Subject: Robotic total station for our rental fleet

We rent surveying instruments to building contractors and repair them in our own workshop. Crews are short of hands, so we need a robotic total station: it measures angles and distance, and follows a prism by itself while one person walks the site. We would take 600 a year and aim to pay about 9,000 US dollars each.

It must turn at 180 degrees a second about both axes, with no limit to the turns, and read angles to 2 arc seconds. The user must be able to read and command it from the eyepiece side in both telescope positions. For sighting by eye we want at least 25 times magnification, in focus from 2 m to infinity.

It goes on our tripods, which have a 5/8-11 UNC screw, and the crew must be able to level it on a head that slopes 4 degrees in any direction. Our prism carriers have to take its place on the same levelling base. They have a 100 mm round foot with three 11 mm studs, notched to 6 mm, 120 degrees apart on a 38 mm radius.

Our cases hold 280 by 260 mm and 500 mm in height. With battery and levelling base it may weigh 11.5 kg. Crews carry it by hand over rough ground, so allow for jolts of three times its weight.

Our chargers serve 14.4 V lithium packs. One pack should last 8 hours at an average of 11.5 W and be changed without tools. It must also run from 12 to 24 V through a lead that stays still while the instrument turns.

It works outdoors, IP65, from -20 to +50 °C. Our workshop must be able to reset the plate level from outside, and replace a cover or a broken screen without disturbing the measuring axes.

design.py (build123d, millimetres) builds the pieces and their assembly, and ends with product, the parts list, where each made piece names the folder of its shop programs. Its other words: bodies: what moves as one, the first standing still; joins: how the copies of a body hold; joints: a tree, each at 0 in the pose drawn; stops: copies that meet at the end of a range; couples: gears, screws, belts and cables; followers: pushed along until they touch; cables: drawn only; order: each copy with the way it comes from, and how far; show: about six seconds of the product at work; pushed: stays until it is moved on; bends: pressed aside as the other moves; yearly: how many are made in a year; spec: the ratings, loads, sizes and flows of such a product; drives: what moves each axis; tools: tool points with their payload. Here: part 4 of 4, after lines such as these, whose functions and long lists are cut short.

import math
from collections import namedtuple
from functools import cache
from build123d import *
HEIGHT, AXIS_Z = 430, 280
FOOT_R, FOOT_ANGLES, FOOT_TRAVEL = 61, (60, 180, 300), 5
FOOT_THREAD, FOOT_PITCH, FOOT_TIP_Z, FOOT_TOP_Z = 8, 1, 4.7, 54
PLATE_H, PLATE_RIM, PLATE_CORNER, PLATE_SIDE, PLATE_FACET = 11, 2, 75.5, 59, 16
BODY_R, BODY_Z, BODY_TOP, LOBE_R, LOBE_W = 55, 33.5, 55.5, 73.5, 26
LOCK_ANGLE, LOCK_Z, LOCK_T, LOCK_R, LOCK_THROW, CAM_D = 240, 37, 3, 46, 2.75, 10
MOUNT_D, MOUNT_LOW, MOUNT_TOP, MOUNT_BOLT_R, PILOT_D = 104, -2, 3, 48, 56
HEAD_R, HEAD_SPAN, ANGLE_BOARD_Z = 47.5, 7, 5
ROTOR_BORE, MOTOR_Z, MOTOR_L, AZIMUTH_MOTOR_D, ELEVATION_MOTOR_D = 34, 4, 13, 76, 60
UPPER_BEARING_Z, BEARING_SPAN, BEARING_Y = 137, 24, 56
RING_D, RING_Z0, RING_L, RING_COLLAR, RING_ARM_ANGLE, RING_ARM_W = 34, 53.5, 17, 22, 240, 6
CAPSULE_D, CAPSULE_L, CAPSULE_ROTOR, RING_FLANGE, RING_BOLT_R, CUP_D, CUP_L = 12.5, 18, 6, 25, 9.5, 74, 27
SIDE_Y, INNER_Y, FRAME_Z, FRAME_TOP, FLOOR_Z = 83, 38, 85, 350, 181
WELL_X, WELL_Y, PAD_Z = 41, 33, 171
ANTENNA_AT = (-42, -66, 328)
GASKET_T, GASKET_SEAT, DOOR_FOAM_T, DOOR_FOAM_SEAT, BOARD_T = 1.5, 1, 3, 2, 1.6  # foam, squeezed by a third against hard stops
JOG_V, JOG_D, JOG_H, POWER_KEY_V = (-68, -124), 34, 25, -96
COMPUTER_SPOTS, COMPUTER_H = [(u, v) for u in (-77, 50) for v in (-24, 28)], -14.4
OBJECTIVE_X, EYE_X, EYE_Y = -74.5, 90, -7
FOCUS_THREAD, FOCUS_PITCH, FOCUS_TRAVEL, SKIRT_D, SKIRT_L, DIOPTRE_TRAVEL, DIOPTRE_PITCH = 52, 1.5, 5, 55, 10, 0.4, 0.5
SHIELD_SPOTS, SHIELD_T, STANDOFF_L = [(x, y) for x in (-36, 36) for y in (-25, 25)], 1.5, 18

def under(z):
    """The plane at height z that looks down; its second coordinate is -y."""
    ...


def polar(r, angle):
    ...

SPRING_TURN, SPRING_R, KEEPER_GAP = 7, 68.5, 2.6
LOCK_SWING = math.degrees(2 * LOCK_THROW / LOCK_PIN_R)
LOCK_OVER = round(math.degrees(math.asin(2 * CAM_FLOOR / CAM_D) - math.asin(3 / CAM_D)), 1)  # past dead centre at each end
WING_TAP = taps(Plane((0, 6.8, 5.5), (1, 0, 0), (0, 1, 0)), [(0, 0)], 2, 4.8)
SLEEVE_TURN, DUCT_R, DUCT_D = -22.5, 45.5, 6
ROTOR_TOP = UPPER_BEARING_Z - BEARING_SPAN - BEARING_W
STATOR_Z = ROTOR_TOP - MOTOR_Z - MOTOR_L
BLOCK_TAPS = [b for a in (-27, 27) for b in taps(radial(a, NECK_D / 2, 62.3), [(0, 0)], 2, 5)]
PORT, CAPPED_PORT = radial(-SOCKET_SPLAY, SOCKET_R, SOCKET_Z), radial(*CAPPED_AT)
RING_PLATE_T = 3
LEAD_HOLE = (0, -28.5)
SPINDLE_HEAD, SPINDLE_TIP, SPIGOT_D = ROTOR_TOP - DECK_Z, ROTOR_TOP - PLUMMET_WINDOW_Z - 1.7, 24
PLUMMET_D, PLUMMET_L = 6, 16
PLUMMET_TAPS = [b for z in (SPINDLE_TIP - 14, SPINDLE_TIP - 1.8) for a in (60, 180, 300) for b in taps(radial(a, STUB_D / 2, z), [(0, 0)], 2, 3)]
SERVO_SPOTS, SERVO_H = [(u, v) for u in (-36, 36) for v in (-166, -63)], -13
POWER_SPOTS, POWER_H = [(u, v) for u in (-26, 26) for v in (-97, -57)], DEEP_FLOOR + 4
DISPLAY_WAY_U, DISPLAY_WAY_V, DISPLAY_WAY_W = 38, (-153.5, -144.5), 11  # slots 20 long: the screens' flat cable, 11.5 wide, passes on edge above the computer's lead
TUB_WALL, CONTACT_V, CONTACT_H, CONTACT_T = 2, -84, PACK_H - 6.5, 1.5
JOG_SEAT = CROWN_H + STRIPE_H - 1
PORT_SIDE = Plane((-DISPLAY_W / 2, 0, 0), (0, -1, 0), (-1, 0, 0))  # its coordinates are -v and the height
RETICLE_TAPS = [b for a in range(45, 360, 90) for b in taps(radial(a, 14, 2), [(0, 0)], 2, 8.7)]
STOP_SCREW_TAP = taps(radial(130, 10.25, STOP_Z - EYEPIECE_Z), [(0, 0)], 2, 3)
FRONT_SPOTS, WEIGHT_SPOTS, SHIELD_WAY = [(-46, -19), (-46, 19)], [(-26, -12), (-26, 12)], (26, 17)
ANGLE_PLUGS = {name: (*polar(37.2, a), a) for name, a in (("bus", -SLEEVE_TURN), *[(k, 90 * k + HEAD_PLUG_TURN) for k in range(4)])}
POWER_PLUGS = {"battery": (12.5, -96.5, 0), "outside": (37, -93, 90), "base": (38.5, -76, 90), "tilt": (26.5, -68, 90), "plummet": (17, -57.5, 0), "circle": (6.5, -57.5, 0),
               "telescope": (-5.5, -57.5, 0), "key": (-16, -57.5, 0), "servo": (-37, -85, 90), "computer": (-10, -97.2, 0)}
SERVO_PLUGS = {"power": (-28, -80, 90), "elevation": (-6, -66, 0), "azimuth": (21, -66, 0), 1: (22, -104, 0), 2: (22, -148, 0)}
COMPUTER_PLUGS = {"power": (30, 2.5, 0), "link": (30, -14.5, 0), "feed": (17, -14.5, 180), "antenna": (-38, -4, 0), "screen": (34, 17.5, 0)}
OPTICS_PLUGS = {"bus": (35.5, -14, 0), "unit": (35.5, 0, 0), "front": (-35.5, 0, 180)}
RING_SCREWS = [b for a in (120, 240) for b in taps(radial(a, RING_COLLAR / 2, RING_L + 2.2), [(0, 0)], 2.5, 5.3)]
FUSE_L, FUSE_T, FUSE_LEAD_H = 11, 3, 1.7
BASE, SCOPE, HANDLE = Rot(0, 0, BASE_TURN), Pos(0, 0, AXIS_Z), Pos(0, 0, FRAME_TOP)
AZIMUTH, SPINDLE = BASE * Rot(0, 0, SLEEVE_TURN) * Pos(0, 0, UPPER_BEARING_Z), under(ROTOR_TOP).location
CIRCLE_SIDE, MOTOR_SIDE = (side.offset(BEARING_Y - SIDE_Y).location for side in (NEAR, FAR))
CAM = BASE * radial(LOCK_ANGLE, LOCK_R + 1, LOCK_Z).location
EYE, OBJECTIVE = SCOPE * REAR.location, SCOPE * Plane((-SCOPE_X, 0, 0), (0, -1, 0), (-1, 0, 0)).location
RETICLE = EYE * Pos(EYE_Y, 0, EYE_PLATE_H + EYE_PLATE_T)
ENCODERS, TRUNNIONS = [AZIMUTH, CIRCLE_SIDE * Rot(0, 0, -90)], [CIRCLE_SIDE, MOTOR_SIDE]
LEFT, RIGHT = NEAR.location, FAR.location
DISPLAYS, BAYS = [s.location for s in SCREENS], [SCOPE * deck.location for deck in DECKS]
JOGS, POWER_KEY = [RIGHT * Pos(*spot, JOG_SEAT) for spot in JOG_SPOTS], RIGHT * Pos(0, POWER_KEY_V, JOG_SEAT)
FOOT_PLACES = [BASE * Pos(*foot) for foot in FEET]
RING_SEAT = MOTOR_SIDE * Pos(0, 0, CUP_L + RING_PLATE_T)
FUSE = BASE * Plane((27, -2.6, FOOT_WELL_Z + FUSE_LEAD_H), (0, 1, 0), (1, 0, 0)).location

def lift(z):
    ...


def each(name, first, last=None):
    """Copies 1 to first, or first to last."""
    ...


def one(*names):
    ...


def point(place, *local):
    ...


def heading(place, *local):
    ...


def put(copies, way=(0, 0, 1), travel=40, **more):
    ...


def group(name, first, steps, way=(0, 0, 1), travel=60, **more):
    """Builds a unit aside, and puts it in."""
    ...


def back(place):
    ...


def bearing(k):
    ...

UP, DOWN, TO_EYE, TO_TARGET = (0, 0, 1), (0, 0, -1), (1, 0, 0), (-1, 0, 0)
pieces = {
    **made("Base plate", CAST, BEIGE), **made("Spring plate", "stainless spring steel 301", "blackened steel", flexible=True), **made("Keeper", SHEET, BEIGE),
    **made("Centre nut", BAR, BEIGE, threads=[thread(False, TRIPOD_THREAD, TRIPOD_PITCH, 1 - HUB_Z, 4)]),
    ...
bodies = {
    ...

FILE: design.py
    "telescope": [*one("Telescope body", "Dichroic cube", "Objective cell", "Objective", "Lens ring", "Eyepiece plate", "Erecting prism", "Reticle tube", "Reticle", "Reticle cap",
                       "Ranging unit", "Tracker", "Camera and guide light", "Search unit", "Ranging board", "Tracking board", "Upper cap", "Lower cap", "Sight foot", "Sight tube",
                       "Rotor hub-2", "Key-2", "Circle hub-2", "Code circle-2", "Elevation rotor", "Elevation slip rotor", "Rotor bush", "Slide plunger", "Reticle cell", "Skirt seal", "Plate seal"),
                  *each("Reticle screw", 4), *each("Aiming screw", 4), *each("Aiming washer", 4),
                  *each("Bearing inner ring", 3, 4), *each("Shaft nut", 2, 3), *each("Trunnion screw", 12), *each("Telescope bush", 3), *each("Focus guide", 3), *each("Guide screw", 3), *each("Module screw", 8),
                  *each("Standoff", 8), *each("Board screw", 9, 16), *each("Cap screw", 8),
                  *[c for name in ("Trunnion", "Cell screw", "Shield", "Balance weight", "Cap gasket", "Cap window", "Sight screw") for c in each(name, 2)]],
    "focus ring": one("Focus ring"),
    "focus slide": one("Focus slide", "Focusing lens"),
    "eyepiece": one("Eyepiece", "Ocular", "Dioptre screw"),
    **{f"jog {k}": [f"Jog shaft-{k}", f"Jog knob-{k}"] for k in (1, 2)},
}

joins = [[*one(a, b), how] for a, b, how in (
    *[(f"{a}-{k}", b if b == "Tribrach body" else f"{b}-{k}", "press") for a, b in (("Foot knob", "Foot screw"), ("Foot nut", "Tribrach body"), ("Foot cap", "Foot nut")) for k in (1, 2, 3)],
    *[(seat, "Base plate", "press") for seat in each("Foot seat", 3)], ("Cam pin", "Lock cam", "press"), ("Azimuth stator", "Base housing", "glue"), ("Azimuth rotor", "Rotor hub", "glue"),
    ("Elevation stator", "Motor housing", "glue"), ("Elevation rotor", "Rotor hub-2", "glue"), ("Azimuth seal", "Frame", "press"),
    *[(f"Trunnion seal-{k}", housing, "press") for k, housing in enumerate(("Circle housing", "Motor housing"), 1)],
    ("Locating liner", "Circle housing", "glue"), ("Bearing liner", "Motor housing", "glue"), ("Bearing outer ring-3", "Locating liner", "press"),
    ("Rotor bush", "Elevation slip rotor", "press"), ("Rotor bush", "Trunnion-2", "press"),
    *[(f"Bearing inner ring-{k}", shaft, "press") for k, shaft in enumerate(("Spindle", "Spindle", "Trunnion-1", "Trunnion-2"), 1)],
    *[(f"Bearing outer ring-{k}", "Sleeve", "press") for k in (1, 2)],
    *[(f"{a}-{k}", f"{b}-{k}", how) for a, b, how in (("Code circle", "Circle hub", "glue"), ("Jog knob", "Jog shaft", "press"), ("Touchscreen", "Screen tape", "glue"),
                                                    ("Screen tape", "Bezel", "glue"), ("Bezel", "Display housing", "glue"), ("Port flap", "Display housing", "press")) for k in (1, 2)],
    *[(seal, "Battery cover", "glue") for seal in each("Latch seal", 2)], ("Duct bush", "Sleeve", "press"), ("Duct bush-2", "Socket block", "press"),
    ("Lead bush-1", "Ring plate", "press"), *[(f"Telescope bush-{k}", seat, "press") for k, seat in enumerate(("Telescope body", "Shield-1", "Shield-2"), 1)],
    ("Level window", "Well lid", "glue"), ("Capstan bush", "Well lid", "press"), ("Plummet window", "Plummet cap", "glue"),
    ("Door gasket", "Battery cover", "glue"), ("Battery door", "Battery cover", "snap"),
    ("Handle shell", "Handle", "glue"), ("Computer module", "Computer board", "solder"), ("Dichroic cube", "Telescope body", "glue"), ("Focusing lens", "Focus slide", "glue"),
    ("Erecting prism", "Eyepiece plate", "glue"), ("Reticle", "Reticle cell", "glue"), ("Ocular", "Eyepiece", "glue"), ("Cap window-1", "Upper cap", "glue"), ("Cap window-2", "Lower cap", "glue"),
    ("Cam screw", "Tribrach body", "glue"), ("Lock knob screw", "Lock cam", "glue"), *[(stud, "Foot plate", "glue") for stud in each("Stud", 3)],
    *[(screw, "Spindle", "glue") for screw in each("Plummet screw", 3)],
    ("Dioptre screw", "Eyepiece", "glue"), ("Slide plunger", "Telescope body", "glue"), *[(f"Take-up nut-{k}", f"Foot nut-{k}", "glue") for k in (1, 2, 3)],
    *[(f"Stop screw-{k}", f"Foot screw-{k}", "glue") for k in (1, 2, 3)], *[(f"Shaft nut-{k}", shaft, "glue") for k, shaft in enumerate(("Spindle", "Trunnion-1", "Trunnion-2"), 1)],
    *[(a, b, "glue") for a, b in (("Foot plate", "Base housing"), ("Socket fuse", "Foot plate"), ("Battery contacts", "Battery cover"), ("Socket block", "Foot plate"), ("Socket block", "Base housing"), ("Socket plate", "Socket block"),
                                  ("Objective", "Objective cell"), ("Objective cell", "Telescope body"), ("Sight foot", "Upper cap"), ("Reticle tube", "Eyepiece plate"),
                                  *[(screw, "Eyepiece plate") for screw in each("Guide screw", 3)])])]


def joint(name, kind, on, moves, place, **more):
    return {"name": name, "type": kind, "on": on, "moves": moves, "at": point(place, 0, 0, 0), "axis": heading(place), **more}


FOCUS_TURN, DIOPTRE_TURN = 360 * FOCUS_TRAVEL / FOCUS_PITCH, 360 * DIOPTRE_TRAVEL / DIOPTRE_PITCH
joints = [
    joint("levelling", "slide", "plate", "base", lift(BODY_Z), range=[-FOOT_TRAVEL, FOOT_TRAVEL]),
    *[joint(f"foot screw {k}", "hinge", "plate", f"foot {k}", place * lift(PLATE_H)) for k, place in enumerate(FOOT_PLACES, 1)],
    joint("lock", "hinge", "base", "lock knob", CAM, range=[-LOCK_OVER, 180 + LOCK_OVER]),
    joint("lock plate", "hinge", "base", "lock plate", lift(LOCK_Z), holds_by=one("Lock plate", "Lock spring")),  # opened, it also sinks onto the lock ring
    joint("azimuth", "hinge", "base", "alidade", lift(UPPER_BEARING_Z)),
    joint("elevation", "hinge", "alidade", "telescope", SCOPE * Rot(-90, 0, 0)),
    joint("focus", "hinge", "telescope", "focus ring", EYE, range=[-FOCUS_TURN, FOCUS_TURN]),
    joint("focusing lens", "slide", "telescope", "focus slide", EYE, range=[-FOCUS_TRAVEL, FOCUS_TRAVEL]),
    joint("dioptre", "screw", "telescope", "eyepiece", RETICLE, pitch=DIOPTRE_PITCH, range=[-DIOPTRE_TURN, DIOPTRE_TURN]),  # 6 dioptres each way
    *[joint(f"jog knob {k}", "hinge", "alidade", f"jog {k}", place) for k, place in enumerate(JOGS, 1)],
]

def encoder_steps(k, out):
    """Board, circle and heads of one axis."""
    return ([put(f"Angle board-{k}", out), put(each("Angle board screw", 3 * k - 2, 3 * k), out),
             *group(f"circle {k}", f"Circle hub-{k}", [put(f"Code circle-{k}", [-v for v in out])], out)],
            [put(each("Read head", 4 * k - 3, 4 * k), out), put(each("Head screw", 8 * k - 7, 8 * k), out)])


def optics_steps(k, out, main, front, board):
    """The shield of one bay with all that it carries."""
    inward = [-v for v in out]
    return [*group(f"shield {k}", f"Shield-{k}", [put(one(front, f"Balance weight-{k}", f"Telescope bush-{k + 1}"), out), put(each("Module screw", 4 * k - 3, 4 * k), inward)], out),
            put(each("Standoff", 4 * k - 3, 4 * k), out), put(main, out), put(each("Aiming washer", 2 * k - 1, 2 * k), out), put(each("Aiming screw", 2 * k - 1, 2 * k), out),
            put(board, out), put(each("Board screw", 4 * k + 5, 4 * k + 8), out), put(f"Cap gasket-{k}", out)]


def radial_screws(name, place, bores, travel=10):
    return [put(f"{name}-{k}", place * b.mouth, travel) for k, b in enumerate(bores, 1)]


def display_steps(k):
    out, side = DISPLAYS[k - 1], DISPLAYS[k - 1] * PORT_SIDE.location
    ports_first = [[1.2 * v for v in back(side)], [40 * v for v in heading(out)]]
    board = [{"put": ["Computer board-2"], "path": ports_first}]
    if k == 1:
        board = [{"group": "computer", "steps": [{"put": one("Computer board")}, put("Computer module", out)]}, {"put": ["@computer"], "path": ports_first}]
    return [put(f"Display gasket-{k}", out),
            *group(f"display {k}", f"Display housing-{k}", [put(f"Port flap-{k}", side), put(each("Flap screw", 2 * k - 1, 2 * k), side)], out),
            put(each("Display screw", 4 * k - 3, 4 * k), out), *board, put(each("Computer screw", 4 * k - 3, 4 * k), out),
            *group(f"screen {k}", f"Bezel-{k}", [put(f"Screen tape-{k}", out), put(f"Touchscreen-{k}", out)], out)]


TO_LEFT, TO_RIGHT, PORT_WAY = heading(LEFT), heading(RIGHT), heading(BASE * PORT.location)
azimuth_circle, azimuth_heads = encoder_steps(1, UP)
elevation_circle, elevation_heads = encoder_steps(2, TO_LEFT)
order = [
    {"put": one("Base housing")},
    put("Azimuth stator", UP, 70),
    *group("spindle", "Sleeve", [
        put("Duct bush"), put(bearing(1)), *azimuth_circle,
        # The spindle is pressed into the upper bearing while a tube in the empty sleeve backs its inner ring.
        *group("shaft", "Spindle", [put("Laser plummet", DOWN), *radial_screws("Plummet screw", SPINDLE, PLUMMET_TAPS)], UP, 130),
        # The lower bearing is pressed by both rings at once, with the spindle's head and the sleeve's flange backed, so no force passes the balls.
        put("Bearing spacer", DOWN, 100), put(bearing(2), DOWN, 100),
        put("Key-1", heading(SPINDLE, 1, 0, 0)), *group("azimuth rotor", "Rotor hub-1", [put("Azimuth rotor")], DOWN), put("Shaft nut-1", DOWN), *azimuth_heads], UP, 100),
    put(each("Sleeve screw", 4)),
    # The slip ring goes on and is wired while the base is open; the foot plate comes off again without it.
    *group("slip ring", "Azimuth slip rotor", [put("Azimuth slip ring", DOWN), *radial_screws("Slip rotor screw", lift(RING_Z0), RING_SCREWS)], DOWN),
    *group("sole", "Foot plate", [put("Socket fuse"), put(each("Stud", 3), DOWN)], DOWN),
    put(each("Foot plate screw", 6), DOWN), *group("plummet cap", "Plummet cap", [put("Plummet window"), put("Plummet seal")], DOWN), put("Socket block", heading(BASE, 1, 0, 0)),
    *[put(f"Block screw-{k}", BASE * b.mouth) for k, b in enumerate(BLOCK_TAPS, 1)],
    put("Duct bush-2", PORT_WAY), *group("socket", "Socket plate", [put(one("Socket", "Socket insert"), PORT_WAY)], PORT_WAY), put(each("Socket screw", 2), PORT_WAY), put("Port cap", BASE * CAPPED_PORT.location),
    *group("frame", "Frame", [put("Azimuth seal", DOWN)], UP, 100), put(each("Deck screw", 4)),
    put(each("Adjusting spring", 4, 8)), put(one("Tilt sensor", "Plate level")), put(each("Tilt sensor screw", 4)), put("Capstan screw"),
    put("Well gasket"), put(each("Lid spacer", 4)), *group("lid", "Well lid", [put("Level window"), put("Capstan bush")]), put(each("Lid screw", 4)), put("Vent plug", TO_LEFT, 15),
    *group("telescope", "Telescope body", [
        put("Dichroic cube", UP, 60), put("Telescope bush", TO_RIGHT), *group("objective", "Objective cell", [put("Objective", TO_TARGET), put("Lens ring", TO_TARGET)], TO_TARGET),
        put("Cell screw-1"), put("Cell screw-2", DOWN), put("Skirt seal", TO_EYE),
        *group("focus", "Focus slide", [put("Focusing lens", TO_EYE), put("Focus ring", TO_EYE)], TO_EYE), put(each("Focus guide", 3), TO_EYE), put("Slide plunger"),
        *group("eye end", "Eyepiece plate", [
            put("Plate seal", TO_TARGET), put("Erecting prism", TO_TARGET),
            *group("reticle", "Reticle tube", [*group("cell", "Reticle cell", [put("Reticle", TO_TARGET)], TO_EYE), *radial_screws("Reticle screw", RETICLE, RETICLE_TAPS),
                                               *group("eyepiece", "Eyepiece", [put("Ocular", TO_TARGET)], TO_EYE), *radial_screws("Dioptre screw", RETICLE, STOP_SCREW_TAP)], TO_EYE)], TO_EYE),
        put(each("Guide screw", 3), TO_EYE), put("Reticle cap", TO_EYE),
        *optics_steps(1, UP, "Ranging unit", "Camera and guide light", "Ranging board"), *optics_steps(2, DOWN, "Tracker", "Search unit", "Tracking board"),
        *group("upper cap", "Upper cap", [put("Cap window-1", TO_TARGET), put("Sight foot"), put("Sight tube"), put(each("Sight screw", 2), DOWN)]), put(each("Cap screw", 4)),
        *group("lower cap", "Lower cap", [put("Cap window-2", TO_TARGET)], DOWN), put(each("Cap screw", 5, 8), DOWN)], UP, 160),
    put("Trunnion-1", TO_LEFT, 70), put(each("Trunnion screw", 6), TO_LEFT, 60), put("Trunnion-2", TO_RIGHT, 70), put(each("Trunnion screw", 7, 12), TO_RIGHT, 60),
    *group("circle bearing", "Circle housing", [put("Locating liner", TO_RIGHT), put(bearing(3), TO_RIGHT), put("Trunnion seal-1", TO_RIGHT)], TO_LEFT, 70),
    put(each("Housing screw", 4), TO_LEFT), *elevation_circle, put("Shaft nut-2", TO_LEFT), *elevation_heads,
    *group("elevation motor", "Motor housing", [put("Elevation stator", TO_RIGHT), put("Bearing liner", TO_LEFT), put("Wave spring", TO_LEFT), put(bearing(4), TO_LEFT),
                                                put("Trunnion seal-2", TO_LEFT)], TO_RIGHT, 70),
    put(each("Housing screw", 5, 8), TO_RIGHT), {"put": ["Key-2"], "path": [[4 * v for v in heading(MOTOR_SIDE, 1, 0, 0)], [40 * v for v in TO_RIGHT]]},
    *group("elevation rotor", "Rotor hub-2", [put("Elevation rotor", TO_LEFT)], TO_RIGHT), put("Shaft nut-3", TO_RIGHT),
    # The telescope's lead is drawn out of the trunnion, plugged to the slip ring and pushed back.
    *group("capsule", "Ring plate", [put("Lead bush-1", TO_RIGHT), put(one("Elevation slip ring", "Elevation slip rotor"), TO_RIGHT), put(each("Slip ring screw", 3), TO_RIGHT),
                                     put("Rotor bush", TO_LEFT)], TO_RIGHT), put(each("Ring plate screw", 3), TO_RIGHT),
    put("Power board", TO_RIGHT, 60), put(each("Board screw", 4), TO_RIGHT, 60), put("Antenna jack"), *display_steps(1), *display_steps(2), put("Cover gasket-1", TO_LEFT),
    *group("battery cover", "Battery cover", [put(each("Latch seal", 2), TO_RIGHT), put("Battery contacts", TO_RIGHT), put(each("Contact screw", 2), TO_RIGHT)], TO_LEFT),
    put(each("Cover screw", 6), TO_LEFT), put("Servo board", TO_RIGHT), put(each("Board screw", 5, 8), TO_RIGHT), put("Cover gasket-2", TO_RIGHT),
    *group("knob cover", "Knob cover", [*[put([f"Jog encoder-{k}", f"Jog shaft-{k}"], TO_LEFT, 60) for k in (1, 2)], put("Power key", TO_LEFT), put(each("Panel nut", 3), TO_RIGHT),
                                        put(each("Jog knob", 2), TO_RIGHT)], TO_RIGHT), put(each("Cover screw", 7, 12), TO_RIGHT),
    put("Door gasket", TO_LEFT), put("Battery", TO_LEFT, 50), put("Battery door", TO_LEFT), put("Antenna"),
    *group("handle", "Handle", [put("Handle shell", UP, 90), *[{"put": [f"Handle screw-{k}"], "path": [[0, 0, 21], [0, s * 40, 0]]} for k, s in ((1, -1), (2, 1))]]),
    *group("tribrach", "Tribrach body", [put(each("Foot nut", 3), DOWN), put(each("Take-up nut", 3), DOWN), put(each("Adjusting spring", 3)), put("Circular level"),
                                         put(each("Level screw", 3), DOWN), put(each("Foot screw", 3), DOWN),
                                         put(each("Stop washer", 3)), put(each("Stop screw", 3)), put(each("Foot cap", 3))], DOWN),
    put("Lock spring", DOWN), put("Lock plate", DOWN, turn={"at": [0, 0, 0], "axis": [0, 0, 1], "angle": -LOCK_SWING}), put("Lock ring", DOWN), put(each("Lock ring screw", 3), DOWN),
    *group("cam", "Lock cam", [put("Cam pin", back(CAM))], CAM), put("Cam screw", DOWN), put("Lock knob", CAM), put("Lock knob screw", CAM),
    *radial_screws("Wing screw", CAM, WING_TAP, 5), put(each("Foot knob", 3), DOWN),
    *group("spring", "Spring plate", [put("Spring plate-2"), put("Centre nut")], DOWN, turn={"at": [0, 0, 0], "axis": [0, 0, 1], "angle": SPRING_TURN}),
    *group("base plate", "Base plate", [put(each("Foot seat", 3))], DOWN), put(each("Centre screw", 3), DOWN),
    *[put(f"Keeper-{k}", heading(BASE, *polar(1, a), 0), 20) for k, a in enumerate(FOOT_ANGLES, 1)], put(each("Keeper screw", 6), DOWN),
]


def cable(d, body, *corners, finish="black rubber"):
    """Straight runs between the corners, joined by bends of a good three diameters."""
    corners = [Vector(*c) for c in corners]
    ways = [(b - a).normalized() for a, b in zip(corners, corners[1:])]
    stops = [(corners[0], ways[0])]
    for corner, before, after in zip(corners[1:], ways, ways[1:]):
        reach = 3.3 * d * math.tan(math.radians(before.get_angle(after)) / 2)
        stops += [(corner - before * reach, before), (corner + after * reach, after)]
    stops.append((corners[-1], ways[-1]))
    return {"d": d, "finish": finish, "through": [[body, [round(v, 2) for v in at], [round(v, 3) for v in way]] for at, way in stops]}


def run(place, *corners):
    return [point(place, *corner) for corner in corners]


def into_power(name, height, aside=0):
    """Over the power board at that height, and down into a plug."""
    u, v, _ = POWER_PLUGS[name]
    return run(RIGHT, (u + aside, v, height), (u + aside, v, POWER_H + BOARD_T + 1))


def into_servo(name, height):
    return run(RIGHT, (*SERVO_PLUGS[name][:2], height), (*SERVO_PLUGS[name][:2], SERVO_H + BOARD_T + 1))


def mouth(plug, z, out=2):
    """A point in front of a side-entry plug."""
    return plug[0] + polar(out, plug[2])[0], plug[1] + polar(out, plug[2])[1], z


def through_window(k, name):
    """From behind a display through its window, and into a plug of its board."""
    plug, board = COMPUTER_PLUGS[name], DISPLAYS[k] * under(COMPUTER_H).location
    return run(board, mouth(plug, 22, 11), mouth(plug, BOARD_T + 1.2, 11), mouth(plug, BOARD_T + 1.2))


def up_the_spindle(x, y, low, top):
    """From the slip ring's rotor through the window, and up the bore."""
    return [(7.5, y, low), (x, y, low + 0.7 * (7.5 - x)), (x, y, top)]


ANGLE_LEVEL, OPTICS_LEVEL, EDGE_V, FLEX = ANGLE_BOARD_Z + BOARD_T + 1.4, SHIELD_T + STANDOFF_L + BOARD_T + 1.4, -49, "#c8862a plastic"
BATTERY_WAY = [*run(LEFT, (0, CONTACT_V, CONTACT_H - CONTACT_T), (0, CONTACT_V, -33), (-26, -109, -34)), point(RIGHT, 26, -109, -19)]
BATTERY_LEADS = [(1.3, 0.7, -17.5, -3.75, "red rubber"), (1.3, -0.7, -19, 1.25, "black rubber"), (0.8, -1.7, -21, 5, "white rubber")]  # plus, minus, thermistor
SUPPLY_LEADS = [(1, "red rubber"), (-1, "black rubber")]  # AWG 20

# Rails: 14.4 V, 4 A peak from the battery, or 12 to 24 V from the socket, on two pins and two slip ring circuits for each pole.
#   The battery has a 5 A fuse on the power board, and the socket a fuse right behind it that trips at 6 A and resets by itself.
#   An outside supply comes through a diode and turns the battery's two transistors off. 5 V, 3 A from the power board's step-down converter; 3.3 V, 0.6 A on each board.
#   An RS-485 pair runs with the supply to every board; the camera has a USB pair of its own to the computer, and each screen a DSI port.
# Azimuth motor: first DRV8313 of the servo board, three leads through the spindle and the azimuth slip ring. Elevation motor: second DRV8313, three leads through the ring plate.
#   A shunt and each driver's comparator cut the current at 2.5 A and 1.5 A, whatever the supply. Neither axis has a brake, and there is no fan.
# The power key is the stop button too: pressed, it puts both drivers to sleep by a wire of its own; held for 4 s, it switches the instrument off without the controllers.
# Read heads: four flat cables to each angle board; the azimuth board's bus goes down the duct and through the slip ring, the elevation board's through the well.
# Tilt sensor, laser plummet and power key: power board. Jog encoders: servo board. Antenna and touchscreens: computer boards.
# Ranging unit, camera and guide light: ranging board. Tracker and search unit: tracking board. Both hang on the elevation slip ring, 5 V 0.7 A, by a plug in the trunnion.
# The leads through spindle, duct and socket block are threaded with bare crimp contacts, and then pushed into their housings.
cables = [
    cable(1.5, "base", *run(BASE * PORT.location, (-0.9, 0.4, -10.5), (-0.9, 0.4, -19.7)), point(FUSE, 0, 0, 26), point(FUSE, 0, 0, FUSE_L), finish="red rubber"),
    cable(1.5, "base", point(FUSE, 0, 0, 0), point(FUSE, 0, 0, -4), point(BASE, RING_D / 2, -2.4, 57), finish="red rubber"),
    cable(1.5, "base", *run(BASE * PORT.location, (0.9, 0.4, -10.5), (0.9, 0.4, -19.5)), *run(BASE, (53, 2.8, 53.2), (26, 2.8, 53.2), (RING_D / 2, 2.8, 57))),
    cable(1.2, "base", *run(BASE * PORT.location, (0, -1.1, -10.5), (0, -1.1, -20.5)), *run(BASE, (52, 0.7, 52.8), (26, 0.7, 52.8), (RING_D / 2, 0.7, 56))),
    cable(1.8, "base", *run(BASE, *[(*polar(r, 120), z) for r, z in ((31, STATOR_Z), (31, 62), (RING_D / 2, 62))])),
    cable(1.4, "base", point(AZIMUTH, *mouth(ANGLE_PLUGS["bus"], ANGLE_LEVEL)), *run(BASE, (DUCT_R, 0, UPPER_BEARING_Z + ANGLE_LEVEL), (DUCT_R, 0, 56.5), (RING_D / 2, 0, 60))),
    *[cable(0.4, body, *run(place * Rot(0, 0, 90 * k), (HEAD_R, -10, MOUNT_TOP + 2), (HEAD_R, -14, MOUNT_TOP + 2), *[mouth(ANGLE_PLUGS[0], ANGLE_LEVEL, out) for out in (12, 2)]), finish=FLEX)
      for body, place in zip(("base", "alidade"), ENCODERS) for k in range(4)],
    *[cable(1.5, "alidade", *up_the_spindle(-0.9, 0.8 * s, RING_Z0 + 15, PAD_Z - 3.8), (-26 + s, 0.8 * s, PAD_Z - 3.8), (-30.2 + 0.8 * s, 20, 173.3),
            *run(RIGHT, (30.2 - 0.8 * s, -106.7, -33), (33 - s, -107.5, -17.5 - s)), *into_power("outside", -17.5 - s, -1.5 * s), finish=colour) for s, colour in SUPPLY_LEADS],
    cable(1.8, "alidade", *up_the_spindle(1.6, 1.1, RING_Z0 + 17.5, PAD_Z - 1.4), (-29, 1.1, PAD_Z - 1.4), (-30, 22, 175.8), point(RIGHT, 30, -104.2, -21), *into_power("base", -21)),
    cable(1.8, "alidade", *up_the_spindle(1.6, -1.1, RING_Z0 + 17.5, PAD_Z - 1.4), (-34, -1.1, PAD_Z - 1.4), (-29, 22, 170), *run(RIGHT, (29, -110, -15.5), (27, -72, -18), (21, EDGE_V, -18), (21, EDGE_V, 5)),
          *into_servo("azimuth", 5)),
    cable(1, "alidade", (-2.4, 0, ROTOR_TOP - SPINDLE_TIP + PLUMMET_L), (-2.4, 0, 104), (-2, 4, 125), (-2, 4, PAD_Z - 3), (-22, 4, PAD_Z - 3), (-27.5, 24, 177), point(RIGHT, 27.5, -103, -22),
          *into_power("plummet", -22)),
    cable(1.4, "alidade", (-15, 14, 175.5), (-25, 14, 175.5), *run(RIGHT, (25, -104.5, -21), (21, -86, -21)), *into_power("tilt", -21)),
    *[cable(d, "alidade", *[Vector(*c) + Vector(s, 0, s) for c in BATTERY_WAY], *into_power("battery", height, pole), finish=colour) for d, s, height, pole, colour in BATTERY_LEADS],
    cable(1.4, "alidade", *run(ENCODERS[1], mouth(ANGLE_PLUGS["bus"], ANGLE_LEVEL), mouth(ANGLE_PLUGS["bus"], ANGLE_LEVEL, 22)), *run(LEFT, (14, -62, -36), (-20, -66, -37), (-27.8, -106, -31)),
          point(RIGHT, 27.8, -106, -18), *into_power("circle", -18)),
    cable(2.4, "alidade", *into_power("servo", -16.5)[::-1], *run(RIGHT, (-25, -68, -16.5), (-25, EDGE_V, -16.5), (-25, EDGE_V, 6.5)), *into_servo("power", 6.5), finish="red rubber"),
    cable(1.2, "alidade", *into_power("key", -21)[::-1], *run(RIGHT, (-12, EDGE_V, -21), (5, EDGE_V - 2, 0), (4, -78, -2), (0, POWER_KEY_V, -2), (0, POWER_KEY_V, JOG_SEAT - 15))),
    cable(1.8, "alidade", *into_power("telescope", -19)[::-1], *run(RIGHT, (-6, -44, -19), (-6, -44, 11.2), (0, 0, 11.2), (0, 0, CUP_L + RING_PLATE_T + 2 + BEARING_Y - SIDE_Y))),
    cable(1.5, "alidade", *run(MOTOR_SIDE, (*LEAD_HOLE, MOTOR_Z + MOTOR_L), (*LEAD_HOLE, CUP_L + 8)), *into_servo("elevation", 8)),
    *[cable(1.2, "alidade", *run(RIGHT, (6, v, 12.5), (14, v, 12.5)), *into_servo(k, 4)) for k, v in enumerate(JOG_V, 1)],
    cable(2.2, "alidade", *into_power("computer", -18)[::-1], point(RIGHT, -DISPLAY_WAY_U, -156, -18), (DISPLAY_WAY_U, 46, 124), *through_window(0, "power")),
    cable(0.5, "alidade", *through_window(0, "link")[::-1], (DISPLAY_WAY_U, 49, 133), *run(RIGHT, (-DISPLAY_WAY_U, -147, -20), (DISPLAY_WAY_U, -147, -20)),
          (-DISPLAY_WAY_U, 49, 133), point(DISPLAYS[1], -38, 14, -36), *through_window(1, "feed"), finish=FLEX),  # 22 ways, 11.5 wide, on edge
    *[cable(0.4, "alidade", *run(place * under(COMPUTER_H).location, *[mouth(COMPUTER_PLUGS["screen"], z, out) for z, out in ((COMPUTER_H + 5, 10), (-1, 10), (-1, 2))]), finish=FLEX)
      for place in DISPLAYS],
    cable(1.1, "alidade", (*ANTENNA_AT[:2], ANTENNA_AT[2] - 7), *run(LEFT, (-42, 21, -17), (-45, 13, -3), (-43, -22, -3), (-27, -56, -12), (40, -60, -14), (40, -150, -17)), (39, -46, 130),
          *run(DISPLAYS[0] * under(COMPUTER_H).location, *[(*COMPUTER_PLUGS["antenna"][:2], z) for z in (24, BOARD_T + 1)])),
    cable(2.4, "telescope", *run(RING_SEAT, (0, 0, -CAPSULE_L - 6), (0, 0, -30))),
    cable(8, "telescope", *run(RING_SEAT, (0, 0, -30), (0, 0, -44)), finish="white plastic"),  # the plug in the trunnion
    *[cable(1.6, "telescope", *run(MOTOR_SIDE, (1, s, -14), (1, s, -34.5)),
            *run(place, (5, s * 21.5, -12), (SHIELD_WAY[0], s * SHIELD_WAY[1], -7), (SHIELD_WAY[0], s * SHIELD_WAY[1], 10),
                 *[mouth(OPTICS_PLUGS["bus"], z, out) for z, out in ((10, 12), (OPTICS_LEVEL, 12), (OPTICS_LEVEL, 2))])) for s, place in zip((1, -1), BAYS)],
    *[cable(0.6, "telescope", *run(place, (16, 0, 6), *[mouth(OPTICS_PLUGS["unit"], z, out) for z, out in ((6, 10), (OPTICS_LEVEL, 10), (OPTICS_LEVEL, 2))]), finish=FLEX) for place in BAYS],
    *[cable(0.5, "telescope", *run(place, *[mouth(OPTICS_PLUGS["front"], z, out) for z, out in ((SHIELD_T + 19, 11), (OPTICS_LEVEL, 11), (OPTICS_LEVEL, 2))]), finish=FLEX) for place in BAYS],
]

product = {
    "name": "Robotic total station",
    "yearly": 600,
    "pieces": pieces,
    "bodies": bodies,
    "joins": joins,
    "joints": joints,
    "drives": [{"joint": "azimuth", "by": one("Azimuth stator", "Azimuth rotor"), "rated": 0.3, "peak": 0.6, "speed": 180, "brake": False},
               {"joint": "elevation", "by": one("Elevation stator", "Elevation rotor"), "rated": 0.12, "peak": 0.25, "speed": 180, "brake": False}],
    "tools": [{"on": "Objective cell-1", "at": [OBJECTIVE_X, 0, AXIS_Z], "payload_kg": 0}],
    "couples": [*[{"follows": "levelling", "drive": "foot screw 1", "ratio": -FOOT_PITCH / 360, "between": one(nut, "Foot screw")} for nut in ("Foot nut", "Take-up nut")],
                *[{"follows": f"foot screw {k}", "drive": "levelling", "ratio": -360 / FOOT_PITCH, "between": [f"Foot screw-{k}", f"{nut}-{k}"]} for k in (2, 3) for nut in ("Foot nut", "Take-up nut")],
                {"follows": "focusing lens", "drive": "focus", "ratio": -FOCUS_PITCH / 360, "between": one("Focus slide", "Focus ring")}],
    "followers": [{"joint": "lock plate", "between": one("Lock plate", "Cam pin"), "pushed": True}],
    "stops": [{"joint": "levelling", "at": -FOOT_TRAVEL, "between": one("Tribrach body", "Foot knob")}, {"joint": "levelling", "at": FOOT_TRAVEL, "between": one("Foot nut", "Stop washer")},
              *[{"joint": "lock", "at": end, "between": one("Lock cam", "Cam screw")} for end in (-LOCK_OVER, 180 + LOCK_OVER)],
              *[{"joint": "dioptre", "at": end, "between": one("Dioptre screw", "Reticle tube")} for end in (-DIOPTRE_TURN, DIOPTRE_TURN)],
              {"joint": "focusing lens", "at": -FOCUS_TRAVEL, "between": one("Focus slide", "Telescope body")},
              {"joint": "focusing lens", "at": FOCUS_TRAVEL, "between": one("Focus slide", "Eyepiece plate")}],
    "bends": [["Spring plate-1", screw] for screw in each("Foot screw", 3)],
    "cables": cables,
    "order": order,
    "show": [{"move": {"foot screw 1": -360}, "seconds": 0.6}, {"move": {"azimuth": 120, "elevation": 8}, "seconds": 1.2},
             {"move": {"azimuth": 60, "elevation": -10, "focus": 360}, "seconds": 1},
             {"move": {"azimuth": 40, "elevation": -4}, "seconds": 1, "steady": True}, {"move": {"azimuth": 220, "elevation": 184}, "seconds": 1.5},
             {"move": {"azimuth": 0, "elevation": 0, "focus": 0, "foot screw 1": 0}, "seconds": 1.5}],
    # Both axes have lip seals, and the focus ring two O-rings. Grease seals the fine threads of the eyepiece and the reticle cap; it isn't drawn
    "spec": {"grams": 10200, "size": [255, 235, None], "volts": 14.4, "watts": 11.5, "run_hours": 8, "ip": 65, "mates": [["Centre nut-1", "5/8-11"]]},
}
